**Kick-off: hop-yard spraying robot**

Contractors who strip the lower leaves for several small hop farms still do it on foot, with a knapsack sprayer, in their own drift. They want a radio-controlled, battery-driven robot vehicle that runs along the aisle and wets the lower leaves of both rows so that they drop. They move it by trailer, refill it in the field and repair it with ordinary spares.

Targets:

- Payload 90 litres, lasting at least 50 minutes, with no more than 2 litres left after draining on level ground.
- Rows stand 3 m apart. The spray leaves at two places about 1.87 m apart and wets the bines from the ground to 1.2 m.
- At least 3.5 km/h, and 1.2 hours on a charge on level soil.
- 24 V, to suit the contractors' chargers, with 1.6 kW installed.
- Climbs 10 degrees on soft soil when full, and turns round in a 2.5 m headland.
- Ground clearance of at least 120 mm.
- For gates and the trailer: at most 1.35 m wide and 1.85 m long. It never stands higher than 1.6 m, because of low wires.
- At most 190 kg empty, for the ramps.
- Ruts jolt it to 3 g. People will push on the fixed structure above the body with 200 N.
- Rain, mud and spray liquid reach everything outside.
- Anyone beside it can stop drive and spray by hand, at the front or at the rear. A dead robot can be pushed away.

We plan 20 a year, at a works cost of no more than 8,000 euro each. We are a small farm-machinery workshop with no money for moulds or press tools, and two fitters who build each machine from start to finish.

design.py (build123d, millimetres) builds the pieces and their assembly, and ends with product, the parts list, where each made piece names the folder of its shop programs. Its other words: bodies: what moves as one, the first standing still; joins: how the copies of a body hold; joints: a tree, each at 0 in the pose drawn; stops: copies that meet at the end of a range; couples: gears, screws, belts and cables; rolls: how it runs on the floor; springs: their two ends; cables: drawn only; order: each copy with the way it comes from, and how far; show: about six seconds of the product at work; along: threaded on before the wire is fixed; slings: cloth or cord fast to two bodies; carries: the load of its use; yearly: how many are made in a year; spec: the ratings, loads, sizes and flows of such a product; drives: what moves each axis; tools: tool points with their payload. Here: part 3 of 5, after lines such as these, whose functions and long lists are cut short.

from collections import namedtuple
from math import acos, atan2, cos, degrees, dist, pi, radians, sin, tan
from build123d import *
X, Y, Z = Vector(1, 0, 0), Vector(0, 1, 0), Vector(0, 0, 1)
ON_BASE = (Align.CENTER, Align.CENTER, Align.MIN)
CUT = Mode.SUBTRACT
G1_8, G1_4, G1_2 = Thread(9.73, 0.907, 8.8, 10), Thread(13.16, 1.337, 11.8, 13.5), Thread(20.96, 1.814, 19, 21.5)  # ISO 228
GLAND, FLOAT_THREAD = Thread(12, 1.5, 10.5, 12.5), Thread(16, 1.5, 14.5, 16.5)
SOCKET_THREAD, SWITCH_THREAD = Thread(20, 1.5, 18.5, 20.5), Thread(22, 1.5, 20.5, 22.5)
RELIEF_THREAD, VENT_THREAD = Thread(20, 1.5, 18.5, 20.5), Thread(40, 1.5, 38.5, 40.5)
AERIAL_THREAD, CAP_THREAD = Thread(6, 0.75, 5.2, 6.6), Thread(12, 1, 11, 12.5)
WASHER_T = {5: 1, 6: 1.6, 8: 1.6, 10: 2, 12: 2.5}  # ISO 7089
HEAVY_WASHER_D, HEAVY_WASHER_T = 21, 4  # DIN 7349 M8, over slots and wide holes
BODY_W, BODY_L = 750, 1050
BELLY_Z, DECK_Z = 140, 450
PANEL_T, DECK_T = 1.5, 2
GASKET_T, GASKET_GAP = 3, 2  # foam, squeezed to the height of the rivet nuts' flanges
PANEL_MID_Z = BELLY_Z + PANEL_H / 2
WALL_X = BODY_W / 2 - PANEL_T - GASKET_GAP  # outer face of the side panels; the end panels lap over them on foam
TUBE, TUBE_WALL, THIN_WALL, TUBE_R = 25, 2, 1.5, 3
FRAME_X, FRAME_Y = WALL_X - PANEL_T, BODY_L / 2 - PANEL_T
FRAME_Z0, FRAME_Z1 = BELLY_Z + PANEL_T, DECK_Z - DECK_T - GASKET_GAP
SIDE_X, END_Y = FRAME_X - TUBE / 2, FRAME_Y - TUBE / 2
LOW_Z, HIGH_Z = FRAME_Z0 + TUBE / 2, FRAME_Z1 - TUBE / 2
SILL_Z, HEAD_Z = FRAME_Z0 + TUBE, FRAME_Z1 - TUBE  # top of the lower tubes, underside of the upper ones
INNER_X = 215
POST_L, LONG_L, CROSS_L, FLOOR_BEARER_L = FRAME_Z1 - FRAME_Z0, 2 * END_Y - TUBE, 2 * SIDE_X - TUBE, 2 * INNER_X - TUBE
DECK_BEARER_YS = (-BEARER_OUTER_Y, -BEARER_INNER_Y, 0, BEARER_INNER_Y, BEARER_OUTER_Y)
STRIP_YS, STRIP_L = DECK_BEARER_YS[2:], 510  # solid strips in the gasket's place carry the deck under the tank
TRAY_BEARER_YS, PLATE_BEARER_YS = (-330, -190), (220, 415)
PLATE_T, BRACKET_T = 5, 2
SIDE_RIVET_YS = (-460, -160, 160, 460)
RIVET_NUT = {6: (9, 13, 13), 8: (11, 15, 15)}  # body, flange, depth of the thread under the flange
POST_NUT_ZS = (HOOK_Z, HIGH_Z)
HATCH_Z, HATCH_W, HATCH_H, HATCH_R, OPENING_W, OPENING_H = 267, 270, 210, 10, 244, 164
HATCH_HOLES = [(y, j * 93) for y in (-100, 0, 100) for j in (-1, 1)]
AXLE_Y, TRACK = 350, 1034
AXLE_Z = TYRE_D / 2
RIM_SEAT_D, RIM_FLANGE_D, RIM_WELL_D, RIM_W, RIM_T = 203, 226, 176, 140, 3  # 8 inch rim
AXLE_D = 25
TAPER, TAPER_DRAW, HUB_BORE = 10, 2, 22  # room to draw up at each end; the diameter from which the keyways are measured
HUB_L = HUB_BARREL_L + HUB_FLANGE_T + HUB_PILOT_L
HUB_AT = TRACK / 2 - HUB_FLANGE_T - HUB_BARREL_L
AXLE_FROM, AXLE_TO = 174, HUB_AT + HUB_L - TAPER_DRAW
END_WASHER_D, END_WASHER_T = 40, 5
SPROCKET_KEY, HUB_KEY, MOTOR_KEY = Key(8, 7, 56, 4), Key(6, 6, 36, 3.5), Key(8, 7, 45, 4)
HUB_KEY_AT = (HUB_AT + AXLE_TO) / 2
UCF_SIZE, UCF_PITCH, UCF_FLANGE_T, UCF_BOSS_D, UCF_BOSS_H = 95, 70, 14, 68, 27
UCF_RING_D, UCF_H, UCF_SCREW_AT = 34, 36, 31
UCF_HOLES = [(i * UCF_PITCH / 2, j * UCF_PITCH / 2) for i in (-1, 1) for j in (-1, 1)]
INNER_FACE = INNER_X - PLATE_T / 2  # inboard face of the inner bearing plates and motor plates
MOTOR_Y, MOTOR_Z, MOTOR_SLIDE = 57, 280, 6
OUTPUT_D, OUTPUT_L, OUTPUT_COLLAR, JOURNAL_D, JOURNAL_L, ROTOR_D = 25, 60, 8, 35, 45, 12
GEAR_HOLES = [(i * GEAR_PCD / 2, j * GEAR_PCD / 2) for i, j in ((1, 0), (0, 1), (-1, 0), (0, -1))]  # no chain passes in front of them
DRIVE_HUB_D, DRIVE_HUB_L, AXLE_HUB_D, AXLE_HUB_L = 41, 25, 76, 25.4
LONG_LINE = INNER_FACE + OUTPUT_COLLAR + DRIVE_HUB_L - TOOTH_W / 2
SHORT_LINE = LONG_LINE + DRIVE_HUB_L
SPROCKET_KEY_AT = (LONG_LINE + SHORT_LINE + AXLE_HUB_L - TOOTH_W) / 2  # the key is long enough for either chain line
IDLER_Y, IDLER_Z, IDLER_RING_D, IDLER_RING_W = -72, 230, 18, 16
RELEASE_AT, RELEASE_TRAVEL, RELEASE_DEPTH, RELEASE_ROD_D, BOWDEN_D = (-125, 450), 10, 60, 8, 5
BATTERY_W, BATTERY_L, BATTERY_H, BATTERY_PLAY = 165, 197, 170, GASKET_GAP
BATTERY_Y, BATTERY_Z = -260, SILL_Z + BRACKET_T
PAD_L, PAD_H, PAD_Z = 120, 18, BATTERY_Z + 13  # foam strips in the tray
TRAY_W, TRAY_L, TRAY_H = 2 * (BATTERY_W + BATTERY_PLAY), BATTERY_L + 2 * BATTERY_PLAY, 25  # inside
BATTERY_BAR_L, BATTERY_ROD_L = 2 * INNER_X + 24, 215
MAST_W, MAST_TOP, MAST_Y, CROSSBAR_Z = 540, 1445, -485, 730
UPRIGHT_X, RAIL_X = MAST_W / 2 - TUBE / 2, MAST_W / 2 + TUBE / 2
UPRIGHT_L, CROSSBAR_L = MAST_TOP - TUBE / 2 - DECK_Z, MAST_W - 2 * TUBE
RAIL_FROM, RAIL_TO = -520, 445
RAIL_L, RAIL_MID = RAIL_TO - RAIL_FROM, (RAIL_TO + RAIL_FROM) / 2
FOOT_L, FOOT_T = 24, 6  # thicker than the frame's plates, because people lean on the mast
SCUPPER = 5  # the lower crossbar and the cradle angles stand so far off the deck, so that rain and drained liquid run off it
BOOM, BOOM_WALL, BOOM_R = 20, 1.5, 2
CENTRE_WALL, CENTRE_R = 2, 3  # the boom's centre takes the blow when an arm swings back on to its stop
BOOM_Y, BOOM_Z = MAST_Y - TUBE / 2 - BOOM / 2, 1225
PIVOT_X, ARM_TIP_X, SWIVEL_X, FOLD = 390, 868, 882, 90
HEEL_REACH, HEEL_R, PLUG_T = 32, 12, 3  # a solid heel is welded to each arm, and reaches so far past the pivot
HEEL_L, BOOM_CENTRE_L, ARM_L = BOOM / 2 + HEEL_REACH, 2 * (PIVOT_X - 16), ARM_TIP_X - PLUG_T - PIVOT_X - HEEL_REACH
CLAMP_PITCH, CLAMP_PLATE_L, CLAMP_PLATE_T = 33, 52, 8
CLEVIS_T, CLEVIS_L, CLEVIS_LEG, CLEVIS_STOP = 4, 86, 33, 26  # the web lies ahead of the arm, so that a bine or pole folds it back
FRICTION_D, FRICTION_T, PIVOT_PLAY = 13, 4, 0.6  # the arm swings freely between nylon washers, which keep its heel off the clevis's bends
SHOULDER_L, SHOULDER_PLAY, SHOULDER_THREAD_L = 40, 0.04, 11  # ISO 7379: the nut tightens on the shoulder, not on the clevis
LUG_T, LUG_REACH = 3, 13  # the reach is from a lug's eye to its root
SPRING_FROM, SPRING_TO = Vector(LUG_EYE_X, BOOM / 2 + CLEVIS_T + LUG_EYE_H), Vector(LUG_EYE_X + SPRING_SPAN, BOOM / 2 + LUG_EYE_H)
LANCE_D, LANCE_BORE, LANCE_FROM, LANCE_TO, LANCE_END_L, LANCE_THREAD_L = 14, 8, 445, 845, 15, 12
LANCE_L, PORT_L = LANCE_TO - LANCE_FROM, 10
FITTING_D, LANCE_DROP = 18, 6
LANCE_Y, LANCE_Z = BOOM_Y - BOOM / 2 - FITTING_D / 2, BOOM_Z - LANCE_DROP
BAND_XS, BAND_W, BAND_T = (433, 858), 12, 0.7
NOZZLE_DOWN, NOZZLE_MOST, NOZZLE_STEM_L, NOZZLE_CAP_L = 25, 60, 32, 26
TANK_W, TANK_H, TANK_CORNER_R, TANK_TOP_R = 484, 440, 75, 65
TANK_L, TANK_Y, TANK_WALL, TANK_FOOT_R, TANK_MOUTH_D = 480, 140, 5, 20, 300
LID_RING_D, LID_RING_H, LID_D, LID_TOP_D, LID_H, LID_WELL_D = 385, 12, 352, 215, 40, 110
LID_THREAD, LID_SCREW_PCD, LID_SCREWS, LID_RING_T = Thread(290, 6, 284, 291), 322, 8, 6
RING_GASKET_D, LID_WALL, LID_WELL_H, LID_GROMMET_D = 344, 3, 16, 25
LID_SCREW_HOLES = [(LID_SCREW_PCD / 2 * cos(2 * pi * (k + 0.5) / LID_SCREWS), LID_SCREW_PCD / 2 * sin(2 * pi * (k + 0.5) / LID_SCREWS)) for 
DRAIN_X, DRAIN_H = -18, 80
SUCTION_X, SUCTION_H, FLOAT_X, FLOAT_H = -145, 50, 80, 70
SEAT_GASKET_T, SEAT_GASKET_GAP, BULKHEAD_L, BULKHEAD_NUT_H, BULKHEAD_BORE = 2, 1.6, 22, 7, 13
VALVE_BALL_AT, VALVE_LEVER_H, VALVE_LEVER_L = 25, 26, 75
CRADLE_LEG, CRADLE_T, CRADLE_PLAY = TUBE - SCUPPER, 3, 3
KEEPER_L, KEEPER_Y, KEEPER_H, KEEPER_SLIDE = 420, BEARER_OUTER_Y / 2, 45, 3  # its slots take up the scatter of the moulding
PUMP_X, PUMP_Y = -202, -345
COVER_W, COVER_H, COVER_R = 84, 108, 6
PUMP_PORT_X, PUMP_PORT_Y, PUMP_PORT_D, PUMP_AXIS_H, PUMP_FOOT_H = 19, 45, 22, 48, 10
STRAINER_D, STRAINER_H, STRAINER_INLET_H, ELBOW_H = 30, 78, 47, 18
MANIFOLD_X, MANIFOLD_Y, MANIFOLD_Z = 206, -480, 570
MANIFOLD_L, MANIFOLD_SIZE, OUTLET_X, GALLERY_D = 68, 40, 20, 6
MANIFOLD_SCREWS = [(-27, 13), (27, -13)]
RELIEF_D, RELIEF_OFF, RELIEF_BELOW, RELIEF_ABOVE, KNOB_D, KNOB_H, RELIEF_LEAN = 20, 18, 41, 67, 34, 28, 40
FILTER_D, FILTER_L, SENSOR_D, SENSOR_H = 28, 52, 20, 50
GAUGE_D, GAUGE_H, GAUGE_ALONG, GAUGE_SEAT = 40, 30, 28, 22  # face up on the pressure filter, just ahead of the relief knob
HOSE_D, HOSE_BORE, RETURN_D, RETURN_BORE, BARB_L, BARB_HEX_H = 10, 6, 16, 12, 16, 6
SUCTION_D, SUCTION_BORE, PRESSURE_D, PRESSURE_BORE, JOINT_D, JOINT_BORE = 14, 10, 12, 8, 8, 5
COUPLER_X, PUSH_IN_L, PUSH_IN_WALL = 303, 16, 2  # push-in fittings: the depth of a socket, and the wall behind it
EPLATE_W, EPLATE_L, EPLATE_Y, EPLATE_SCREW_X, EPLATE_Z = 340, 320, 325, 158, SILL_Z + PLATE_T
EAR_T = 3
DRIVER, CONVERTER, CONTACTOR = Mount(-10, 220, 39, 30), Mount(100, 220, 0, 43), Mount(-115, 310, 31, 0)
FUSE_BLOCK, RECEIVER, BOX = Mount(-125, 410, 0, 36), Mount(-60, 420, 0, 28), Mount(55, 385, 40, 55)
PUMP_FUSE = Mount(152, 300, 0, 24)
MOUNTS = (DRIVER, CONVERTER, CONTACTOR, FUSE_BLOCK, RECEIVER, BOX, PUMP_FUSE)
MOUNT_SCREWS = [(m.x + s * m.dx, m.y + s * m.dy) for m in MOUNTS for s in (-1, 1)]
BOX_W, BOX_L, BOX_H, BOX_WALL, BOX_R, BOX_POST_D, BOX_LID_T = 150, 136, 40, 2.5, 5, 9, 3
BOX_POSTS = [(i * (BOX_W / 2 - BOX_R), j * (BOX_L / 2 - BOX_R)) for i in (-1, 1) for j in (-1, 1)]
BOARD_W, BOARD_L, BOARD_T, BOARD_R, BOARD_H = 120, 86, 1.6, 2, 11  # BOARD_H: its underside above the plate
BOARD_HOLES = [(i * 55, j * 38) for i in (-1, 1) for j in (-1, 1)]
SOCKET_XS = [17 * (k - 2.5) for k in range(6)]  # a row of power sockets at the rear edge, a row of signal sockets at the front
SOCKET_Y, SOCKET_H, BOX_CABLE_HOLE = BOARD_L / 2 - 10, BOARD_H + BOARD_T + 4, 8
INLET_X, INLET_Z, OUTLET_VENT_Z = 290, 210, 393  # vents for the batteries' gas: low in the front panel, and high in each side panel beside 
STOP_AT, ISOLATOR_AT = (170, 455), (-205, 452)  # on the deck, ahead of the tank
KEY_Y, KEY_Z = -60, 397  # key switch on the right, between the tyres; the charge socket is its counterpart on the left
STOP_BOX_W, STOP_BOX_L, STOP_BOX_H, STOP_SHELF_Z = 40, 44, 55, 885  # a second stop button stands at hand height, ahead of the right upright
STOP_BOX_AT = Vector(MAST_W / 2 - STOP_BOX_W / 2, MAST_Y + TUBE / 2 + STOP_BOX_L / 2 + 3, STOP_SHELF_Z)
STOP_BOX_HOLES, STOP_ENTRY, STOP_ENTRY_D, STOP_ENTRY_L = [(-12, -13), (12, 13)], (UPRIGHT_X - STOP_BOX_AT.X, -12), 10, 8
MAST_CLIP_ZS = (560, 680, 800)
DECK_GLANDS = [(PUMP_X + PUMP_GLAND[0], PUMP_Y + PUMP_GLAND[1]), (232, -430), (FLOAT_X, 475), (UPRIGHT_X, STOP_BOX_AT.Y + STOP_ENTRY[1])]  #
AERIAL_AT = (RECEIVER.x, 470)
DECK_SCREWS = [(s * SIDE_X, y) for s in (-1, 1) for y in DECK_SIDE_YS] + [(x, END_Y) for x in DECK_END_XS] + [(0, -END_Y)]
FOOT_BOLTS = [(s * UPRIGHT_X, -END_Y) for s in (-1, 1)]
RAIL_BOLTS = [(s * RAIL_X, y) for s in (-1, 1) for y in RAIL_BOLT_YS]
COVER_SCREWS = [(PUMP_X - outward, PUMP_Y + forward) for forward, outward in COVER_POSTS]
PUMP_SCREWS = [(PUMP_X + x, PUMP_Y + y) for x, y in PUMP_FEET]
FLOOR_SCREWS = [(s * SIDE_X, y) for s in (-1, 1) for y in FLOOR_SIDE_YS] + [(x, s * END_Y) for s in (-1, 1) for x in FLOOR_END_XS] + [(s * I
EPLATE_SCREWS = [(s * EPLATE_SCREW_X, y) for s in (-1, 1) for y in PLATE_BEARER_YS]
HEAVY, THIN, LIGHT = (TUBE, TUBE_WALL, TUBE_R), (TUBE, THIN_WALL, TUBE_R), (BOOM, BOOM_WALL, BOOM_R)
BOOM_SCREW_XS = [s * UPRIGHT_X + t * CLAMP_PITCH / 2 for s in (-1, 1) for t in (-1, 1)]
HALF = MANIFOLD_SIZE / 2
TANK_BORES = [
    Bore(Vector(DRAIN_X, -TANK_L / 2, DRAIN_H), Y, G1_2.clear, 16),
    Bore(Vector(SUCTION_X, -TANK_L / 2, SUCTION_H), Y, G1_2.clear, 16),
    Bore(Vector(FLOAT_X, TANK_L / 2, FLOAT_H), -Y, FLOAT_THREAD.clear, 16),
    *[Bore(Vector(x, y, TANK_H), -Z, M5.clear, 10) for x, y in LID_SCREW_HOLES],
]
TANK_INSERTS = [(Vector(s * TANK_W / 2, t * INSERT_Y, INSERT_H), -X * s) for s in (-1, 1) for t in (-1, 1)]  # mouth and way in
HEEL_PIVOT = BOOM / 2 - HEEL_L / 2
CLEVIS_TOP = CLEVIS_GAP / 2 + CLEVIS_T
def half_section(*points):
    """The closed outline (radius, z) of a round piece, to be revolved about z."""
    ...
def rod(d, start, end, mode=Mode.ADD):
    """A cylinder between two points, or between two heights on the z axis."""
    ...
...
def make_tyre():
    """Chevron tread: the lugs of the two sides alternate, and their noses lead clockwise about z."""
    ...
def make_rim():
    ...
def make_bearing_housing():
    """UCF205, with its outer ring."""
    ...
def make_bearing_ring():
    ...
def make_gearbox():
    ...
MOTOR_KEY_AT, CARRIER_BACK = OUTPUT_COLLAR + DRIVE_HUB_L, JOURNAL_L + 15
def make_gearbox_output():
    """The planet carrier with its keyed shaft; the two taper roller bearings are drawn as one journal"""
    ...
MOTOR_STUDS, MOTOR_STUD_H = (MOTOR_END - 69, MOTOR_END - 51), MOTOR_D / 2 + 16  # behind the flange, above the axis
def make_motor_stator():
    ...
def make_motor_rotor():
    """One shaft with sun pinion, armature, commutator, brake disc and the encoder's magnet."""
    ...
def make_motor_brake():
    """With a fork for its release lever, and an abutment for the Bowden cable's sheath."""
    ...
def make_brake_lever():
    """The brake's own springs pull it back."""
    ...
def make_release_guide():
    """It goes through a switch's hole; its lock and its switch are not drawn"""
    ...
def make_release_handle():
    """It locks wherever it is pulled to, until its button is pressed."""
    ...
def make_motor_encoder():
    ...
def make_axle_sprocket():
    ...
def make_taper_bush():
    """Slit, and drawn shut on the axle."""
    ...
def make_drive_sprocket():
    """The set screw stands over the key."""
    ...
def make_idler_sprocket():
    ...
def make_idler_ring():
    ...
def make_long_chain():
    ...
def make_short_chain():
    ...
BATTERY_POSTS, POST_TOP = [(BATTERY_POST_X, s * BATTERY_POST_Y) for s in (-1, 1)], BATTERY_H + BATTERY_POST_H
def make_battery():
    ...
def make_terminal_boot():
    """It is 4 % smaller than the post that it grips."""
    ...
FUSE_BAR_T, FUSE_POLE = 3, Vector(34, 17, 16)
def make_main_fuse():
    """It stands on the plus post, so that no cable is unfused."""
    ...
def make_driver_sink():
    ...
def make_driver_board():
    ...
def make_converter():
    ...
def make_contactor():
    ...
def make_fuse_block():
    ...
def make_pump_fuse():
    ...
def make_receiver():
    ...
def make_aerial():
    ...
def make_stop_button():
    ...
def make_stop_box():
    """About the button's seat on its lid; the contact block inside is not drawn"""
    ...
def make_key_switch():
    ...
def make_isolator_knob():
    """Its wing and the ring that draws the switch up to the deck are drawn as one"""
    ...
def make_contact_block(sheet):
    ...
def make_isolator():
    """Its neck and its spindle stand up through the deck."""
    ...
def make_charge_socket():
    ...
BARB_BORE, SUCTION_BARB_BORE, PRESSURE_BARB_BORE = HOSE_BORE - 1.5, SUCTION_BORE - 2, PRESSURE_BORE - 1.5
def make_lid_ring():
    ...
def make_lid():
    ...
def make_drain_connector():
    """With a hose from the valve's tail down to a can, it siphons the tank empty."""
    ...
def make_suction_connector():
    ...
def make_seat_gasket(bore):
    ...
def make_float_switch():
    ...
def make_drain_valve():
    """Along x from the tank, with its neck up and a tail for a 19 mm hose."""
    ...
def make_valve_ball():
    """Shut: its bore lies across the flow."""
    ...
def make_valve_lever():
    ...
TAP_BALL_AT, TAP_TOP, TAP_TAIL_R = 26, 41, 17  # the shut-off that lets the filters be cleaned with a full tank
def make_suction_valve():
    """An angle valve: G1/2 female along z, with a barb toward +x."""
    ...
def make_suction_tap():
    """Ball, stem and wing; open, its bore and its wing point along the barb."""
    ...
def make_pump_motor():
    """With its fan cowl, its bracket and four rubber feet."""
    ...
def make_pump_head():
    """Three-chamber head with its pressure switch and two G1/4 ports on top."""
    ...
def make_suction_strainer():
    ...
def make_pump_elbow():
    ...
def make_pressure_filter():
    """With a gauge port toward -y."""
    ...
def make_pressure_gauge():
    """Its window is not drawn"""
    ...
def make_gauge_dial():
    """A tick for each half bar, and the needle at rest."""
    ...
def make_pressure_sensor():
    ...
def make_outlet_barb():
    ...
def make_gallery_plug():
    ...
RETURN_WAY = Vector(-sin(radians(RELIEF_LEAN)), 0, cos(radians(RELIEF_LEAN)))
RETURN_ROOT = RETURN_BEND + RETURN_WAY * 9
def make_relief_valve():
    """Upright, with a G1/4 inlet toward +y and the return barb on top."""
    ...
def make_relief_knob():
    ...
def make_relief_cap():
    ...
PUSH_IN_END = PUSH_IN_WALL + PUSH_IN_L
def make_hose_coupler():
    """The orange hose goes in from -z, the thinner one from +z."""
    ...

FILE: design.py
def make_lance_tail():
    """G1/4 female toward +z, a push-in socket toward -z; z = 0 is the lance's end."""
    with BuildPart() as part:
        rod(FITTING_D, -PUSH_IN_END, PORT_L)
        rod(G1_4.d, 0, PORT_L, CUT)
        rod(JOINT_D, -PUSH_IN_END, -PUSH_IN_WALL, CUT)
        Hole(JOINT_BORE / 2)
    return part.part


def make_hose_guide():
    """A tie round the boom, with a loose loop for the hose."""
    with BuildPart() as part:
        with BuildSketch(Plane.YZ):
            RectangleRounded(BOOM + 2.4, BOOM + 2.4, CENTRE_R + 1.2)
            with Locations((LANCE_Y - BOOM_Y, -LANCE_DROP)):
                Rectangle(FITTING_D / 2, 1.5, align=(Align.MIN, Align.CENTER))
                Circle(JOINT_D / 2 + 2.2)
                Circle(JOINT_D / 2 + 1, mode=CUT)
            RectangleRounded(BOOM, BOOM, CENTRE_R, mode=CUT)
        extrude(amount=2.4, both=True)
    return part.part


SWIVEL_D, SWIVEL_W, SWIVEL_STEM_D = 15, 12, 8


def make_nozzle_holder():
    """About the swivel's axis y; the stem swings in a window from level to 60 degrees down."""
    end = LANCE_TO - SWIVEL_X
    with BuildPart() as part:
        rod(FITTING_D, (end - PORT_L, 0, 0), (-4, 0, 0))
        rod(22, (0, -8.5, 0), (0, 8.5, 0))
        rod(G1_4.d, (end - PORT_L, 0, 0), (end, 0, 0), CUT)
        rod(BARB_BORE, (end, 0, 0), (0, 0, 0), CUT)
        rod(SWIVEL_D + 0.06, (0, -SWIVEL_W / 2 - 0.03, 0), (0, SWIVEL_W / 2 + 0.03, 0), CUT)
        with BuildSketch(Plane.XZ):
            for down in (0, NOZZLE_MOST):
                with Locations(Rot(0, 0, -down)):
                    Rectangle(20, SWIVEL_STEM_D, align=(Align.MIN, Align.CENTER))
            Polygon((0, 0), polar(20, -radians(NOZZLE_MOST)), (20, 0), align=None)
        extrude(amount=SWIVEL_STEM_D / 2 + 0.2, both=True, mode=CUT)
    return part.part


def make_nozzle_swivel():
    """Its stem along x holds the anti-drip valve."""
    with BuildPart() as part:
        rod(SWIVEL_D, (0, -SWIVEL_W / 2, 0), (0, SWIVEL_W / 2, 0))
        rod(SWIVEL_STEM_D, (0, 0, 0), (16, 0, 0))
        rod(13, (16, 0, 0), (NOZZLE_STEM_L, 0, 0))
        rod(CAP_THREAD.d, (NOZZLE_STEM_L, 0, 0), (NOZZLE_STEM_L + 8, 0, 0))
        rod(BARB_BORE, (-2, 0, 0), (NOZZLE_STEM_L + 8, 0, 0), CUT)
        with BuildSketch(Plane.XZ):
            Polygon((2, 0), polar(12, radians(175)), polar(12, radians(245)), align=None)
        extrude(amount=BARB_BORE / 2, both=True, mode=CUT)
    return part.part


def make_nozzle_tip():
    """Cap and flat-fan tip."""
    with BuildPart() as part:
        with BuildSketch():
            Circle(9)
            with PolarLocations(9.5, 8):
                Circle(1.5, mode=CUT)
        extrude(amount=14)
        revolve(half_section((0, 14), (7.5, 14), (5, 20), (4.5, NOZZLE_CAP_L), (0, NOZZLE_CAP_L)))
        rod(CAP_THREAD.d, 0, 8, CUT)
        rod(BARB_BORE, 8, NOZZLE_CAP_L - 3, CUT)
        Hole(0.5)
        with Locations((0, 0, NOZZLE_CAP_L)):
            Box(12, 1, 3, mode=CUT)
    return part.part


def girth(circles, more):
    """The taut outline round circles (x, y, r) that are given anticlockwise."""
    ways = [atan2(b[1] - a[1], b[0] - a[0]) - acos((a[2] - b[2]) / dist(a[:2], b[:2])) for a, b in zip(circles, circles[1:] + circles[:1])]
    with BuildSketch(Plane.YZ) as outline:
        with BuildLine():
            for k, c in enumerate(circles):
                start, turn, following = ways[k - 1], (ways[k] - ways[k - 1]) % (2 * pi), circles[(k + 1) % len(circles)]
                arc = ThreePointArc(*(polar(c[2] + more, start + turn * t, c) for t in (0, 0.5, 1)))
                Line(arc @ 1, polar(following[2] + more, ways[k], following))
        make_face()
    return outline.sketch


def make_lance_clamp():
    """A worm-drive band round the arm and the lance's fitting, with its screw on top."""
    c = BOOM / 2 - BOOM_R
    held = [(c, -c, BOOM_R), (c, c, BOOM_R), (-c, c, BOOM_R), (LANCE_Y - BOOM_Y, -LANCE_DROP, FITTING_D / 2)]
    with BuildPart() as part:
        extrude(girth(held, BAND_T), amount=BAND_W / 2, both=True)
        with Locations((0, 0, BOOM / 2)):
            Box(BAND_W + 2, 16, 10, align=ON_BASE)
        rod(7, (0, -16, BOOM / 2 + 6), (0, 0, BOOM / 2 + 6))
        extrude(girth(held, 0), amount=BAND_W, both=True, mode=CUT)
    return part.part


def make_hose_clip(d):
    with BuildPart() as part:
        rod(d + 1.2, -3, 3)
        with Locations((d / 2, 0, 0)):
            Box(5, 4, 6)
        Hole(d / 2)
    return part.part


# Hoses: outside, bore, the first end and its way, the corners of the run, the last end and its way, and the straight run before that end
HOSE_LEAD = 24  # from the tip of a barb to the first corner
STIR_H = 30  # the return hose ends so near the tank's floor, and its jet stirs the mix
Hose = namedtuple("Hose", "d bore start out corners end back run_in", defaults=(HOSE_LEAD,))
TANK_REAR, TANK_FRONT = TANK_Y - TANK_L / 2, TANK_Y + TANK_L / 2
PUMP_AT, MANIFOLD_AT = Vector(PUMP_X, PUMP_Y, DECK_Z), Vector(MANIFOLD_X, MANIFOLD_Y, MANIFOLD_Z)
PUMP_IN, PUMP_OUT = (PUMP_AT + Vector(s * PUMP_PORT_X, PUMP_PORT_Y, COVER_H) for s in (-1, 1))
RELIEF_AT = MANIFOLD_AT - Y * (HALF + RELIEF_OFF)
SUCTION_AT, SUCTION_WAY = Vector(SUCTION_X, TANK_REAR - BULKHEAD_L + 12, DECK_Z + SUCTION_H), Vector(-sin(radians(15)), 0, cos(radians(15)))
OUTLETS = [MANIFOLD_AT + Vector(s * OUTLET_X, 0, HALF) for s in (1, -1)]  # to the left and to the right nozzle
SUCTION_HOSE = Hose(SUCTION_D, SUCTION_BORE, SUCTION_AT - Y * TAP_BALL_AT + SUCTION_WAY * TAP_TAIL_R, SUCTION_WAY,
                    [(-195, -180, 585)], PUMP_IN + Vector(0, STRAINER_D / 2 + 3, STRAINER_INLET_H), Y)
PRESSURE_HOSE = Hose(PRESSURE_D, PRESSURE_BORE, PUMP_OUT + Vector(0, 10, ELBOW_H), Y,
                     [(-186, -205, 570), (-176, -194, 505), (-135, -186, 457), (-45, -143, 468), (50, -141, 458), (170, -152, 457), (200, -270, 475), (206, -325, 556)],
                     MANIFOLD_AT + Y * (HALF + FILTER_L), Y)
RETURN_HOSE = Hose(RETURN_D, RETURN_BORE, RELIEF_AT + RETURN_ROOT, RETURN_WAY,
                   [(135, -514, 764), (85, -440, 826), (40, -300, 882), (12, -130, 926), (0, 60, 1000), (0, TANK_Y, 982)], Vector(0, TANK_Y, DECK_Z + STIR_H), Z)
LEFT_HOSE = Hose(HOSE_D, HOSE_BORE, OUTLETS[0] + Z * BARB_HEX_H, Z,
                 [(231, -505, 662), (238, -540, 636), (258, -546, 595), (255, -546, 543), (185, -543, 537), (110, -540, 505), (10, -537, 455), (-75, -537, 434), (-145, -537, 465),
                  (-195, -532, 548), (-223, -522, 660), (-229, -514, 800), (-225, -516, 1020), (-222, -526, 1165)], Vector(PUSH_IN_WALL - COUPLER_X, LANCE_Y, LANCE_Z), X, 42)
RIGHT_HOSE = Hose(HOSE_D, HOSE_BORE, OUTLETS[1] + Z * BARB_HEX_H, Z,
                  [(180, -452, 660), (162, -420, 630), (140, -420, 585), (132, -475, 575), (155, -520, 622), (185, -545, 680), (210, -538, 800), (227, -518, 988), (230, -526, 1165)],
                  Vector(COUPLER_X - PUSH_IN_WALL, LANCE_Y, LANCE_Z), -X, 42)
JOINT_HOSE_L = LANCE_FROM - COUPLER_X - 2 * PUSH_IN_WALL
JOINT_HOSE = Hose(JOINT_D, JOINT_BORE, Vector(0, 0, 0), X, [], X * JOINT_HOSE_L, -X)


def bends(points, radius=1e4):
    """Where each corner of a run begins and ends, and the ways in and out, if it is as round as its legs and the radius allow."""
    points, out = [Vector(p) for p in points], []
    for k in range(1, len(points) - 1):
        before, after = points[k] - points[k - 1], points[k + 1] - points[k]
        room = min(before.length * (0.96 if k == 1 else 0.48), after.length * (0.96 if k == len(points) - 2 else 0.48))
        reach = min(room, radius * tan(radians(before.get_angle(after)) / 2))
        if before.get_angle(after) > 0.1:
            out.append((points[k] - before.normalized() * reach, before.normalized(), points[k] + after.normalized() * reach, after.normalized()))
    return out


def swept_hose(hose):
    """About its first end; it is straight at each fitting."""
    first, last = ([root + way * (BARB_L + lead) for lead in (0, far)] for root, way, far in ((hose.start, hose.out, HOSE_LEAD), (hose.end, hose.back, hose.run_in)))
    with BuildPart() as part:
        with BuildLine() as run:
            here = Vector(0, 0, 0)
            for begin, way, finish, _ in bends([Vector(p) - hose.start for p in (*first, *hose.corners, *reversed(last))]):
                Line(here, begin)
                TangentArc(begin, finish, tangent=way)
                here = finish
            Line(here, hose.end - hose.start)
        with BuildSketch(Plane((0, 0, 0), z_dir=hose.out)):
            Circle(hose.d / 2)
            Circle(hose.bore / 2, mode=CUT)
        sweep(path=run.wire())
    return part.part


def make_suction_hose():
    return swept_hose(SUCTION_HOSE)


def make_pressure_hose():
    return swept_hose(PRESSURE_HOSE)


def make_return_hose():
    return swept_hose(RETURN_HOSE)


def make_left_hose():
    return swept_hose(LEFT_HOSE)


def make_right_hose():
    return swept_hose(RIGHT_HOSE)


def make_joint_hose():
    return swept_hose(JOINT_HOSE)


# ---------------------------------------------------------------- where the copies stand; pairs are left, right


def at(origin, z=Z, x=None):
    """A place with its z axis along z."""
    z = Vector(z)
    return Plane(origin, x_dir=x or (Y if abs(z.X) > 0.99 else X), z_dir=z).location


def up(z):
    return Location(Z * z)


SIGNS = (-1, 1)
HALF_TURNS = [Rot(0, 0, 180), Location()]
WALLS = [turn * at((0, 0, 0), X, Y) for turn in HALF_TURNS]  # x along the robot, y up, z outward
KEY_UP, OVER = Rot(0, 0, 90), Rot(0, 180, 0)
AXLE_SPOTS = [(WALLS[0], 1), (WALLS[0], -1), (WALLS[1], -1), (WALLS[1], 1)]  # left rear, left front, right rear, right front
AXLES = [wall * Location((end * AXLE_Y, AXLE_Z)) for wall, end in AXLE_SPOTS]
AXLE_SPROCKETS = [axle * up(SHORT_LINE if end > 0 else LONG_LINE) * KEY_UP for axle, (_, end) in zip(AXLES, AXLE_SPOTS)]
INNER_PLATES = [axle * (up(INNER_FACE) if end > 0 else up(INNER_FACE + PLATE_T) * OVER) for axle, (_, end) in zip(AXLES, AXLE_SPOTS)]
BEARINGS = [axle * up(face) * OVER for face in (FRAME_X - PLATE_T, INNER_FACE) for axle in AXLES]  # four outer, four inner
HUBS = [axle * up(HUB_AT) * KEY_UP for axle in AXLES]
WHEEL_CENTRES = [Vector(s * TRACK / 2, t * AXLE_Y, AXLE_Z) for s in SIGNS for t in SIGNS]
MOTORS = [wall * Location((MOTOR_Y, MOTOR_Z, INNER_FACE)) for wall in WALLS]
DRIVE_SPROCKETS = [wall * Location((MOTOR_Y, MOTOR_Z, line)) * OVER * KEY_UP for wall in WALLS for line in (LONG_LINE, SHORT_LINE)]
IDLERS = [wall * Location((IDLER_Y, IDLER_Z, LONG_LINE)) for wall in WALLS]
END_PANELS = [at((0, s * BODY_L / 2, PANEL_MID_Z), -Y * s, X * s) for s in SIGNS]  # rear, front
BATTERIES = [Location((s * BATTERY_W / 2, BATTERY_Y, BATTERY_Z)) * turn for s, turn in zip(SIGNS, HALF_TURNS)]
LINK_MINUS, PACK_PLUS, LINK_PLUS, PACK_MINUS = TERMINALS = [(place * Location((x, y, POST_TOP))).position for place, posts in zip(BATTERIES, (BATTERY_POSTS[::-1], BATTERY_POSTS)) for x, y in posts]
PADS = [at((s * TRAY_W / 2, BATTERY_Y, PAD_Z), -X * s) for s in SIGNS] + [at((s * BATTERY_W / 2, BATTERY_Y + t * TRAY_L / 2, PAD_Z), -Y * t) for s in SIGNS for t in SIGNS]
STOP_BUTTON, ISOLATOR, RELEASE = (Location((*spot, DECK_Z)) for spot in (STOP_AT, ISOLATOR_AT, RELEASE_AT))
STOP_BOX = Location(STOP_BOX_AT + Z * STOP_BOX_H)

VENT_PLACES = [at((s * INLET_X, BODY_L / 2, INLET_Z), Y) for s in SIGNS] + [at((s * WALL_X, BATTERY_Y, OUTLET_VENT_Z), X * s, -Y * s) for s in SIGNS]
CHARGE_SOCKET, KEY_SWITCH = (wall * Location((KEY_Y, KEY_Z, WALL_X)) for wall in WALLS)
HATCHES = [wall * Location((0, HATCH_Z, WALL_X)) for wall in WALLS]
UNIT = {mount: Location((mount.x, mount.y, EPLATE_Z)) for mount in MOUNTS}
TANK_AT = Location((0, TANK_Y, DECK_Z))
TANK_PORTS = [at(Vector(0, TANK_Y, DECK_Z) + bore.at, -bore.along) for bore in TANK_BORES[:3]]  # drain, suction, float switch
VALVE_AT = Vector(DRAIN_X, TANK_REAR - BULKHEAD_L + 12 - VALVE_BALL_AT, DECK_Z + DRAIN_H)
VALVE, SUCTION_VALVE = at(VALVE_AT, Z, -Y), at(SUCTION_AT, -Y, SUCTION_WAY)
KEEPER_BOLTS = [TANK_AT * at(mouth - way * BRACKET_T, -way) for mouth, way in TANK_INSERTS]
GAUGE = Location(MANIFOLD_AT + Vector(0, HALF + GAUGE_ALONG, GAUGE_SEAT))
PIVOTS = [Vector(s * PIVOT_X, BOOM_Y, BOOM_Z) for s in SIGNS]
SWIVELS = [Vector(s * SWIVEL_X, LANCE_Y, LANCE_Z) for s in SIGNS]
NOZZLES = [Location(swivel) * turn * Rot(0, NOZZLE_DOWN, 0) for swivel, turn in zip(SWIVELS, HALF_TURNS)]
SPRING_ENDS = [[pivot + Vector(s * eye.X, eye.Y) for eye in (SPRING_FROM, SPRING_TO)] for s, pivot in zip(SIGNS, PIVOTS)]
SPRING_LUGS = [at(eye, Z * (s * t), X * (s * t)) * up(-LUG_T / 2) for s, eyes in zip(SIGNS, SPRING_ENDS) for t, eye in zip((1, -1), eyes)]  # on the clevis, on the arm
SUCTION_CLIPS, PRESSURE_CLIPS = ([at(root + way * 5, way, -Y if abs(way.Y) < 0.5 else Z) for root, way in ((hose.start, hose.out), (hose.end, hose.back))] for hose in (SUCTION_HOSE, PRESSURE_HOSE))
SIDE_RIVETS = [at((s * WALL_X, y, z), X * s) for s in SIGNS for y in SIDE_RIVET_YS for z in (LOW_Z, HIGH_Z)]
HOOK_NUTS, END_NUTS = ([at((s * x, t * END_Y, z), X * s) for s in SIGNS for t in SIGNS] for x, z in zip((FRAME_X, WALL_X), POST_NUT_ZS))
POST_GASKETS = [at((s * (WALL_X + GASKET_T * (s != t)), t * END_Y, PANEL_MID_Z), X * t, Y * t) for s in SIGNS for t in SIGNS]
BAR_TOP = BATTERY_Z + BATTERY_H + BOOM

# The lanes of the long cables under the deck, with the bearers at which each is clipped
PUMP_LANE, PLUS_LANE, MINUS_LANE, LEFT_ENCODER_LANE, PRESSURE_LANE, KEY_LANES = DECK_GLANDS[0][0], PACK_PLUS.X + FUSE_POLE.X, PACK_MINUS.X, 100, 120, (165, 185)
CHARGE_LANE, STOP_LANE = -196, DECK_GLANDS[3][0]
RIGHT_ENCODER_LANE, RIGHT_BRAKE_LANE, LEFT_BRAKE_LANE = (BOX.x + x for x in SOCKET_XS[2:5])
LEFT_MOTOR_LANES = [back - INNER_FACE for back in MOTOR_STUDS]
CLIPPED = [(PUMP_LANE, (2, 3, 4)), (PLUS_LANE, (3, 4)), *[(x, (3, 4)) for x in LEFT_MOTOR_LANES], (RIGHT_ENCODER_LANE, (4, 5)), (RIGHT_BRAKE_LANE, (4,)), (LEFT_BRAKE_LANE, (3, 4)),
           (LEFT_ENCODER_LANE, (3, 4, 5)), (PRESSURE_LANE, (1, 2, 3, 4, 5)), (MINUS_LANE, (2, 3, 4)), *[(x, (3, 4)) for x in KEY_LANES],
           (CHARGE_LANE, (4, 5)), (STOP_LANE, (1, 2, 3, 4, 5))]
CABLE_CLIPS = [(x, bearer) for x, bearers in CLIPPED for bearer in bearers]

if __name__ == "__main__":
    corner_post, top_side_tube, bottom_side_tube = make_corner_post(), make_top_side_tube(), make_bottom_side_tube()
    top_end_tube, bottom_end_tube, deck_bearer = make_top_end_tube(), make_bottom_end_tube(), make_deck_bearer()
    inner_rail, floor_bearer, motor_plate, deck_strip = make_inner_rail(), make_floor_bearer(), make_motor_plate(), make_deck_strip()
    outer_plate, inner_plate = make_outer_bearing_plate(), make_inner_bearing_plate()
    axle, hub, end_washer, taper_bush, brake_lever = make_axle(), make_hub(), make_end_washer(), make_taper_bush(), make_brake_lever()
    tyre, rim, bearing_housing, bearing_ring = make_tyre(), make_rim(), make_bearing_housing(), make_bearing_ring()
    gearbox, gearbox_output, stator, rotor = make_gearbox(), make_gearbox_output(), make_motor_stator(), make_motor_rotor()
    brake, encoder, axle_sprocket, drive_sprocket = make_motor_brake(), make_motor_encoder(), make_axle_sprocket(), make_drive_sprocket()
    idler_sprocket, idler_ring, idler_spacer = make_idler_sprocket(), make_idler_ring(), make_idler_spacer()
    long_chain, short_chain, battery, battery_pad = make_long_chain(), make_short_chain(), make_battery(), make_battery_pad()
    side_hatch, hatch_gasket, vent, vent_nut = make_side_hatch(), make_hatch_gasket(), make_vent(), make_nut(VENT_THREAD.d, 46, 7)
    terminal_boot, cable_clip, box_grommet = make_terminal_boot(), make_cable_clip(), make_grommet(6.4, BOX_CABLE_HOLE, BOX_WALL)
    rail_sleeve, arm_heel, arm_plug, hose_guide = make_rail_sleeve(), make_arm_heel(), make_tube_plug(*LIGHT), make_hose_guide()
    deck_rail, upright, crossbar, mast_foot = make_deck_rail(), make_upright(), make_crossbar(), make_mast_foot()
    cradle_angle, tank_keeper, tube_plug, clamp_plate = make_cradle_angle(), make_tank_keeper(), make_tube_plug(*HEAVY), make_boom_clamp_plate()
    boom_arm, arm_clevis, pivot_sleeve, lance = make_boom_arm(), make_arm_clevis(), make_pivot_sleeve(), make_lance()
    lance_tail, lance_clamp, hose_coupler, joint_hose = make_lance_tail(), make_lance_clamp(), make_hose_coupler(), make_joint_hose()
    crush_sleeve, pivot_bolt = make_crush_sleeve(), make_pivot_bolt()
    friction_washer, heavy_washer = make_thick_washer(FRICTION_D, FRICTION_T), make_thick_washer(HEAVY_WASHER_D, HEAVY_WASHER_T)
    spring_lug, arm_spring, fold_pin, post_gasket, stop_button = make_spring_lug(), make_arm_spring(), make_fold_pin(), make_post_gasket(), make_stop_button()
    nozzle_holder, nozzle_swivel, nozzle_tip = make_nozzle_holder(), make_nozzle_swivel(), make_nozzle_tip()
    bulkhead_gasket, bulkhead_nut = make_seat_gasket(G1_2.d), make_nut(G1_2.d, 27, BULKHEAD_NUT_H)
    outlet_barb, hose_clip, gland, gland_nut = make_outlet_barb(), make_hose_clip(HOSE_D), make_gland(), make_nut(GLAND.d, 18, 6)
    sprocket_key, hub_key, motor_key = make_key(SPROCKET_KEY), make_key(HUB_KEY), make_key(MOTOR_KEY)
    rivet, rivet_nut_6, rivet_nut_8, flush_nut, clinch_nut = make_rivet(), make_rivet_nut(6), make_rivet_nut(8), make_rivet_nut(6, flush=True), make_clinch_nut()
    suction_clip, pressure_clip = make_hose_clip(SUCTION_D), make_hose_clip(PRESSURE_D)
    washer, locknut = {d: make_washer(d) for d in WASHERS}, {d: make_locknut(d) for d in HEXAGONS}
    bearing_bolt, wheel_bolt, end_bolt, motor_bolt = make_hex_bolt(10, 35), make_hex_bolt(10, 16), make_hex_bolt(10, 25), make_hex_bolt(8, 18)
    idler_bolt, rail_bolt, foot_bolt, terminal_bolt = make_idler_bolt(), make_hex_bolt(8, 45), make_hex_bolt(6, 20), make_hex_bolt(6, 10)
    panel_screw, boom_screw, hook_screw, end_screw = make_button_screw(6, 12), make_button_screw(6, 55), make_cap_screw(6, 12), make_hex_bolt(6, 16)
    keeper_bolt, shelf_screw = make_hex_bolt(8, 18), make_cap_screw(4, 12)
    unit_screw, pump_screw, manifold_screw, cover_screw = make_cap_screw(4, 8), make_cap_screw(4, 16), make_cap_screw(5, 45), make_countersunk_screw(4, 10)
    ring_screw, box_screw = make_button_screw(5, 20), make_tapping_screw(2.9, 9.5)
    ring_set_screw, drive_set_screw = make_set_screw(6, 6), make_set_screw(5, 6)
    battery_rod, rod_nut = make_threaded_rod(6, BATTERY_ROD_L), make_nut(6, 10, 5.2)

    assembly = Compound(children=[
        *[at((s * SIDE_X, t * END_Y, FRAME_Z0 + POST_L / 2), X * s, Z) * corner_post for s in SIGNS for t in SIGNS],  # Corner post
        *[turn * at((SIDE_X, 0, LOW_Z), Z, Y) * bottom_side_tube for turn in HALF_TURNS],  # Bottom side tube
        *[turn * at((SIDE_X, 0, HIGH_Z), Z, Y) * top_side_tube for turn in HALF_TURNS],  # Top side tube
        *[Location((0, s * END_Y, LOW_Z)) * bottom_end_tube for s in SIGNS],  # Bottom end tube
        *[Location((0, s * END_Y, HIGH_Z)) * top_end_tube for s in SIGNS],  # Top end tube
        *[at((s * INNER_X, 0, LOW_Z), Z, Y) * inner_rail for s in SIGNS],  # Inner rail
        *[Location((0, y, LOW_Z)) * floor_bearer for y in TRAY_BEARER_YS + PLATE_BEARER_YS],  # Floor bearer
        *[Location((0, y, HIGH_Z)) * deck_bearer for y in DECK_BEARER_YS],  # Deck bearer
        *[place * up(FRAME_X - PLATE_T) * outer_plate for place in AXLES],  # Outer bearing plate
        *[place * inner_plate for place in INNER_PLATES],  # Inner bearing plate
        *[place * motor_plate for place in MOTORS],  # Motor plate
        Location((0, BATTERY_Y, SILL_Z)) * make_battery_tray(),  # Battery tray-1
        *[Location((x, y, FRAME_Z1)) * rivet_nut_6 for x, y in DECK_SCREWS + FOOT_BOLTS],  # Rivet nut M6
        *[Location((s * INNER_X, BATTERY_Y, SILL_Z)) * rivet_nut_6 for s in SIGNS],  # Rivet nut M6
        *[place * Location(spot) * rivet_nut_6 for place in HATCHES for spot in HATCH_HOLES],  # Rivet nut M6
        *[place * rivet_nut_6 for place in HOOK_NUTS + END_NUTS],  # Rivet nut M6
        *[at((x, y, FRAME_Z0), -Z) * flush_nut for x, y in FLOOR_SCREWS],  # Flush nut
        *[Location((x, y, SILL_Z)) * flush_nut for x, y in EPLATE_SCREWS],  # Flush nut
        *[Location((x, y, FRAME_Z1)) * rivet_nut_8 for x, y in RAIL_BOLTS],  # Rivet nut M8
        up(BELLY_Z) * make_floor_pan(),  # Floor pan-1
        *[at((x, y, BELLY_Z), -Z) * panel_screw for x, y in FLOOR_SCREWS],  # Floor screw
        WALLS[0] * Location((0, PANEL_MID_Z, FRAME_X)) * make_left_panel(),  # Left panel-1
        WALLS[1] * Location((0, PANEL_MID_Z, FRAME_X)) * make_right_panel(),  # Right panel-1
        END_PANELS[0] * make_rear_panel(),  # Rear panel-1
        END_PANELS[1] * make_front_panel(),  # Front panel-1
        *[place * rivet for place in SIDE_RIVETS],  # Rivet
        *[place * post_gasket for place in POST_GASKETS],  # Post gasket
        *[place * up(GASKET_GAP) * hook_screw for place in HOOK_NUTS],  # Hook screw
        *[place * up(GASKET_GAP + PANEL_T) * washer[6] for place in END_NUTS],  # Panel washer
        *[place * up(GASKET_GAP + PANEL_T + WASHER_T[6]) * end_screw for place in END_NUTS],  # End screw
        *[place * hatch_gasket for place in HATCHES],  # Hatch gasket
        *[place * up(GASKET_GAP) * side_hatch for place in HATCHES],  # Side hatch
        *[place * Location((x, y, GASKET_GAP + DECK_T)) * panel_screw for place in HATCHES for x, y in HATCH_HOLES],  # Hatch screw
        *[place * vent for place in VENT_PLACES],  # Vent
        *[place * up(-PANEL_T) * OVER * vent_nut for place in VENT_PLACES],  # Vent nut

        *[place * bearing_housing for place in BEARINGS],  # Bearing housing
        *[place * bearing_ring for place in BEARINGS],  # Bearing ring
        *[place * at((0, AXLE_R + 6, UCF_SCREW_AT), Y) * ring_set_screw for place in BEARINGS],  # Ring set screw
        *[place * Location((x, y, WALL_X)) * washer[10] for place in AXLES for x, y in UCF_HOLES],  # Bearing washer
        *[place * Location((x, y, WALL_X + WASHER_T[10])) * bearing_bolt for place in AXLES for x, y in UCF_HOLES],  # Bearing bolt
        *[place * Location((x, y, INNER_FACE + PLATE_T)) * bearing_bolt for place in AXLES for x, y in UCF_HOLES],  # Bearing bolt
        *[place * Location((x, y, FRAME_X - PLATE_T - UCF_FLANGE_T)) * OVER * locknut[10] for place in AXLES for x, y in UCF_HOLES],  # Bearing nut
        *[place * Location((x, y, INNER_FACE - UCF_FLANGE_T)) * OVER * locknut[10] for place in AXLES for x, y in UCF_HOLES],  # Bearing nut
        *[place * up(AXLE_FROM) * KEY_UP * axle for place in AXLES],  # Axle
        *[place * axle_sprocket for place in AXLE_SPROCKETS],  # Axle sprocket
        *[place * taper_bush for place in AXLE_SPROCKETS],  # Taper bush
        *[place * KEY_UP * Location((AXLE_D / 2 - SPROCKET_KEY.sunk, 0, SPROCKET_KEY_AT)) * sprocket_key for place in AXLES],  # Sprocket key
        *[place * Location((HUB_BORE / 2 - HUB_KEY.sunk, 0, HUB_KEY_AT - HUB_AT)) * hub_key for place in HUBS],  # Hub key
        *[place * hub for place in HUBS],  # Hub
        *[place * up(HUB_L) * end_washer for place in HUBS],  # End washer
        *[place * up(HUB_L + END_WASHER_T) * end_bolt for place in HUBS],  # End bolt
        *[place * up(HUB_FACE) * rim for place in HUBS],  # Rim
        *[at(centre, X, Y) * tyre for centre in WHEEL_CENTRES],  # Tyre
        *[place * Location((x, y, HUB_FACE + RIM_T)) * wheel_bolt for place in HUBS for x, y in WHEEL_HOLES],  # Wheel bolt

        *[place * gearbox for place in MOTORS],  # Gearbox
        *[place * KEY_UP * gearbox_output for place in MOTORS],  # Gearbox output
        *[place * stator for place in MOTORS],  # Motor stator
        *[place * rotor for place in MOTORS],  # Motor rotor
        *[place * brake for place in MOTORS],  # Motor brake
        *[place * encoder for place in MOTORS],  # Motor encoder
        *[place * brake_lever for place in MOTORS],  # Brake lever
        *[place * Location((x, y, PLATE_T)) * washer[8] for place in MOTORS for x, y in GEAR_HOLES],  # Motor washer
        *[place * Location((x, y, PLATE_T + WASHER_T[8])) * motor_bolt for place in MOTORS for x, y in GEAR_HOLES],  # Motor bolt
        *[place * KEY_UP * Location((OUTPUT_D / 2 - MOTOR_KEY.sunk, 0, MOTOR_KEY_AT)) * motor_key for place in MOTORS],  # Motor key
        *[place * drive_sprocket for place in DRIVE_SPROCKETS],  # Drive sprocket
        *[place * at((key_top(MOTOR_KEY, OUTPUT_D) + 6, 0, DRIVE_HUB_L / 2), X) * drive_set_screw for place in DRIVE_SPROCKETS],  # Drive set screw
        *[place * KEY_UP * idler_sprocket for place in IDLERS],  # Idler sprocket
        *[place * idler_ring for place in IDLERS],  # Idler ring
        *[place * up(INNER_FACE + PLATE_T - LONG_LINE) * idler_spacer for place in IDLERS],  # Idler spacer
        *[place * up(INNER_FACE - LONG_LINE) * OVER * idler_bolt for place in IDLERS],  # Idler bolt
        *[place * up(IDLER_RING_W / 2) * washer[12] for place in IDLERS],  # Idler washer
        *[place * up(IDLER_RING_W / 2 + WASHER_T[12]) * locknut[12] for place in IDLERS],  # Idler nut
        *[place * up(LONG_LINE - INNER_FACE) * long_chain for place in MOTORS],  # Long chain
        *[place * up(SHORT_LINE - INNER_FACE) * short_chain for place in MOTORS],  # Short chain

        *[place * battery_pad for place in PADS],  # Battery pad
        *[place * battery for place in BATTERIES],  # Battery
        Location(PACK_PLUS) * make_main_fuse(),  # Main fuse-1
        *[Location(post + Z * (FUSE_BAR_T * (post is PACK_PLUS))) * terminal_bolt for post in TERMINALS],  # Terminal bolt
        *[Location(post) * terminal_boot for post in (LINK_MINUS, LINK_PLUS, PACK_MINUS)],  # Terminal boot
        Location((0, BATTERY_Y, BAR_TOP - BOOM / 2)) * make_battery_bar(),  # Battery bar-1
        *[Location((s * INNER_X, BATTERY_Y, SILL_Z - RIVET_NUT[6][2] + BATTERY_ROD_L + 3)) * battery_rod for s in SIGNS],  # Battery rod
        *[Location((s * INNER_X, BATTERY_Y, SILL_Z + GASKET_GAP)) * rod_nut for s in SIGNS],  # Rod nut
        *[Location((s * INNER_X, BATTERY_Y, BAR_TOP)) * washer[6] for s in SIGNS],  # Bar washer
        *[Location((s * INNER_X, BATTERY_Y, BAR_TOP + WASHER_T[6])) * locknut[6] for s in SIGNS],  # Bar nut
        Location((0, EPLATE_Y, SILL_Z)) * make_electronics_plate(),  # Electronics plate-1
        *[Location((x, y, EPLATE_Z)) * panel_screw for x, y in EPLATE_SCREWS],  # Plate screw
        UNIT[DRIVER] * make_driver_sink(),  # Driver heat sink-1
        UNIT[DRIVER] * make_driver_board(),  # Motor driver-1
        UNIT[CONVERTER] * make_converter(),  # Pump converter-1
        UNIT[CONTACTOR] * make_contactor(),  # Contactor-1
        UNIT[FUSE_BLOCK] * make_fuse_block(),  # Fuse block-1
        UNIT[PUMP_FUSE] * make_pump_fuse(),  # Pump fuse-1
        UNIT[RECEIVER] * make_receiver(),  # Radio receiver-1
        UNIT[BOX] * make_controller_box(),  # Controller box-1
        *[UNIT[BOX] * at((x, s * BOX_L / 2, SOCKET_H), -Y * s) * box_grommet for s in SIGNS for x in SOCKET_XS],  # Box grommet
        *[Location((x, y, EPLATE_Z + EAR_T)) * unit_screw for x, y in MOUNT_SCREWS],  # Unit screw
        UNIT[BOX] * up(BOARD_H) * make_controller_board(),  # Controller board-1
        *[UNIT[BOX] * Location((x, y, BOARD_H + BOARD_T)) * box_screw for x, y in BOARD_HOLES],  # Board screw
        UNIT[BOX] * make_controller_lid(),  # Controller lid-1
        *[UNIT[BOX] * Location((x, y, BOX_H + BOX_LID_T)) * box_screw for x, y in BOX_POSTS],  # Lid screw
        *[place * stop_button for place in (STOP_BUTTON, STOP_BOX)],  # Stop button
        STOP_BUTTON * make_contact_block(DECK_T),  # Stop contacts-1
        STOP_BOX * make_stop_box(),  # Stop box-1
        *[at(STOP_BOX_AT + Vector(x, y, -PLATE_T), -Z) * shelf_screw for x, y in STOP_BOX_HOLES],  # Shelf screw
        RELEASE * make_release_guide(),  # Release guide-1
        RELEASE * make_release_handle(),  # Release handle-1
        RELEASE * up(-DECK_T) * OVER * make_nut(SWITCH_THREAD.d, 30, 6),  # Release nut-1
        KEY_SWITCH * make_key_switch(),  # Key switch-1
        KEY_SWITCH * make_contact_block(PANEL_T),  # Key contacts-1
        *[Location((x, DECK_BEARER_YS[bearer - 1], HEAD_Z)) * cable_clip for x, bearer in CABLE_CLIPS],  # Cable clip
        *[at((UPRIGHT_X, MAST_Y + TUBE / 2, z), -Y) * cable_clip for z in MAST_CLIP_ZS],  # Cable clip
        ISOLATOR * make_isolator_knob(),  # Isolator knob-1
        ISOLATOR * make_isolator(),  # Isolator switch-1
        CHARGE_SOCKET * make_charge_socket(),  # Charge socket-1
        CHARGE_SOCKET * up(-PANEL_T) * OVER * make_nut(SOCKET_THREAD.d, 30, 10),  # Socket nut-1

        *[Location((0, y, FRAME_Z1)) * deck_strip for y in STRIP_YS],  # Deck strip
        up(DECK_Z - DECK_T - GASKET_T) * make_deck_gasket(),  # Deck gasket-1
        up(DECK_Z - DECK_T) * make_deck(),  # Deck-1
        *[Location((x, y, DECK_Z)) * panel_screw for x, y in DECK_SCREWS],  # Deck screw
        *[at((x, y, DECK_Z - DECK_T), -Z) * clinch_nut for x, y in PUMP_SCREWS + COVER_SCREWS],  # Clinch nut
        *[Location((x, y, DECK_Z)) * gland for x, y in DECK_GLANDS],  # Cable gland
        *[at((x, y, DECK_Z - DECK_T), -Z) * gland_nut for x, y in DECK_GLANDS],  # Gland nut
        Location((*AERIAL_AT, DECK_Z)) * make_aerial(),  # Aerial-1
        at((*AERIAL_AT, DECK_Z - DECK_T), -Z) * make_nut(AERIAL_THREAD.d, 10, 3),  # Aerial nut-1

        *[at((s * RAIL_X, RAIL_MID, DECK_Z + TUBE / 2), Z, Y) * deck_rail for s in SIGNS],  # Deck rail
        *[at((x, y, DECK_Z + TUBE / 2), Y, Z) * rail_sleeve for x, y in RAIL_BOLTS],  # Rail sleeve
        *[at((s * UPRIGHT_X, MAST_Y, DECK_Z + UPRIGHT_L / 2), Y * s, Z) * upright for s in SIGNS],  # Upright
        at((0, MAST_Y, MAST_TOP - TUBE / 2), -Y) * make_top_bar(),  # Top bar-1
        *[Location((0, MAST_Y, z)) * crossbar for z in (DECK_Z + SCUPPER + TUBE / 2, CROSSBAR_Z)],  # Crossbar
        *[Location((x, y, DECK_Z)) * mast_foot for x, y in FOOT_BOLTS],  # Mast foot
        Location(MANIFOLD_AT - Z * (HALF + PLATE_T)) * make_manifold_shelf(),  # Manifold shelf-1
        Location(STOP_BOX_AT - Z * PLATE_T) * make_stop_shelf(),  # Stop shelf-1
        *[TANK_AT * turn * Location((0, TANK_L / 2 + CRADLE_PLAY, SCUPPER)) * cradle_angle for turn in HALF_TURNS],  # Cradle angle
        *[at((s * RAIL_X, y, DECK_Z + TUBE / 2), Y * t) * tube_plug for s in SIGNS for t, y in zip(SIGNS, (RAIL_FROM, RAIL_TO))],  # Tube plug
        *[Location((s * RAIL_X, KEEPER_Y, DECK_Z + TUBE)) * turn * tank_keeper for s, turn in zip(SIGNS, HALF_TURNS)],  # Tank keeper
        *[place * heavy_washer for place in KEEPER_BOLTS],  # Keeper washer
        *[place * up(HEAVY_WASHER_T) * keeper_bolt for place in KEEPER_BOLTS],  # Keeper bolt
        *[Location((x, y, DECK_Z + TUBE + BRACKET_T * (y >= 0))) * heavy_washer for x, y in RAIL_BOLTS],  # Rail washer

        *[Location((x, y, DECK_Z + TUBE + BRACKET_T * (y >= 0) + HEAVY_WASHER_T)) * rail_bolt for x, y in RAIL_BOLTS],  # Rail bolt
        *[Location((x, y, DECK_Z + FOOT_T)) * washer[6] for x, y in FOOT_BOLTS],  # Foot washer
        *[Location((x, y, DECK_Z + FOOT_T + WASHER_T[6])) * foot_bolt for x, y in FOOT_BOLTS],  # Foot bolt

        TANK_AT * make_tank(),  # Tank-1
        TANK_AT * up(TANK_H) * make_ring_gasket(),  # Ring gasket-1
        TANK_AT * up(TANK_H) * make_lid_ring(),  # Lid ring-1
        *[TANK_AT * Location((x, y, TANK_H + LID_RING_T)) * ring_screw for x, y in LID_SCREW_HOLES],  # Ring screw
        *[TANK_AT * at((x, y, TANK_H - TANK_WALL), -Z) * washer[5] for x, y in LID_SCREW_HOLES],  # Ring washer
        *[TANK_AT * at((x, y, TANK_H - TANK_WALL - WASHER_T[5]), -Z) * locknut[5] for x, y in LID_SCREW_HOLES],  # Ring nut
        TANK_AT * up(TANK_H) * make_lid(),  # Tank lid-1
        TANK_AT * up(TANK_H + LID_H - LID_WELL_H) * OVER * make_grommet(RETURN_D, LID_GROMMET_D, LID_WALL),  # Lid grommet-1
        TANK_PORTS[0] * make_drain_connector(),  # Drain connector-1
        TANK_PORTS[1] * make_suction_connector(),  # Suction connector-1
        *[place * bulkhead_gasket for place in TANK_PORTS[:2]],  # Bulkhead gasket
        *[place * bulkhead_nut for place in TANK_PORTS[:2]],  # Bulkhead nut
        TANK_PORTS[2] * make_float_switch(),  # Float switch-1
        TANK_PORTS[2] * make_seat_gasket(FLOAT_THREAD.d),  # Float gasket-1
        TANK_PORTS[2] * make_nut(FLOAT_THREAD.d, 24, 8),  # Float nut-1
        VALVE * make_drain_valve(),  # Drain valve-1
        VALVE * make_valve_ball(),  # Valve ball-1
        VALVE * make_valve_lever(),  # Valve lever-1
        SUCTION_VALVE * make_suction_valve(),  # Suction valve-1
        SUCTION_VALVE * make_suction_tap(),  # Suction tap-1

        Location(PUMP_AT) * make_pump_motor(),  # Pump motor-1
        Location(PUMP_AT) * make_pump_head(),  # Pump head-1
        *[Location((x, y, DECK_Z + PUMP_FOOT_H)) * pump_screw for x, y in PUMP_SCREWS],  # Pump screw
        at(PUMP_AT, Z, Y) * make_pump_cover(),  # Pump cover-1
        *[Location((x, y, DECK_Z + COVER_SEAT)) * cover_screw for x, y in COVER_SCREWS],  # Cover screw
        Location(PUMP_IN) * make_suction_strainer(),  # Suction strainer-1
        Location(PUMP_OUT) * make_pump_elbow(),  # Pump elbow-1
        Location(MANIFOLD_AT) * make_manifold(),  # Manifold-1
        *[Location(MANIFOLD_AT + Vector(x, y, HALF)) * manifold_screw for x, y in MANIFOLD_SCREWS],  # Manifold screw
        at(MANIFOLD_AT - X * (MANIFOLD_L / 2), -X) * make_gallery_plug(),  # Gallery plug-1
        at(MANIFOLD_AT + Y * HALF, Y) * make_pressure_filter(),  # Pressure filter-1
        GAUGE * make_pressure_gauge(),  # Pressure gauge-1
        GAUGE * make_gauge_dial(),  # Gauge dial-1
        at(MANIFOLD_AT + Z * HALF, Z, Y) * make_pressure_sensor(),  # Pressure sensor-1
        *[at(outlet, Z, Y) * outlet_barb for outlet in OUTLETS],  # Outlet barb
        Location(RELIEF_AT) * make_relief_valve(),  # Relief valve-1
        Location(RELIEF_AT) * make_relief_knob(),  # Relief knob-1
        Location(RELIEF_AT) * make_relief_cap(),  # Relief cap-1

        Location((0, BOOM_Y, BOOM_Z)) * make_boom_centre(),  # Boom centre-1
        *[at((x, BOOM_Y, BOOM_Z), Z, Y) * crush_sleeve for x in BOOM_SCREW_XS],  # Crush sleeve
        *[at((s * UPRIGHT_X, MAST_Y + (TUBE + CLAMP_PLATE_T) / 2, BOOM_Z), Y) * clamp_plate for s in SIGNS],  # Boom clamp plate
        *[at((x, BOOM_Y - BOOM / 2, BOOM_Z), -Y) * boom_screw for x in BOOM_SCREW_XS],  # Boom screw
        *[at(pivot + Vector(s * (CLEVIS_STOP - CLEVIS_L / 2), BOOM / 2 + CLEVIS_T), -Y, -Z * s) * arm_clevis for s, pivot in zip(SIGNS, PIVOTS)],  # Arm clevis
        *[at(pivot - X * (s * HEEL_PIVOT), -Z * s, X * s) * arm_heel for s, pivot in zip(SIGNS, PIVOTS)],  # Arm heel
        *[Location(pivot + X * (s * (HEEL_REACH + ARM_L / 2))) * boom_arm for s, pivot in zip(SIGNS, PIVOTS)],  # Boom arm
        *[at((s * (ARM_TIP_X - PLUG_T), BOOM_Y, BOOM_Z), X * s) * arm_plug for s in SIGNS],  # Arm plug
        *[at(pivot + Z * (BOOM / 2), -Z) * pivot_sleeve for pivot in PIVOTS],  # Pivot sleeve
        *[at(pivot + Z * (t * BOOM / 2), Z * t) * friction_washer for pivot in PIVOTS for t in SIGNS],  # Friction washer
        *[Location(pivot + Z * CLEVIS_TOP) * washer[8] for pivot in PIVOTS],  # Pivot washer
        *[Location(pivot + Z * (CLEVIS_TOP + WASHER_T[8])) * pivot_bolt for pivot in PIVOTS],  # Pivot bolt
        *[at(pivot + Z * (CLEVIS_TOP + WASHER_T[8] - SHOULDER_L), -Z) * locknut[6] for pivot in PIVOTS],  # Pivot nut
        *[place * spring_lug for place in SPRING_LUGS],  # Spring lug
        *[at(fixed, moving - fixed, Z) * arm_spring for fixed, moving in SPRING_ENDS],  # Arm spring
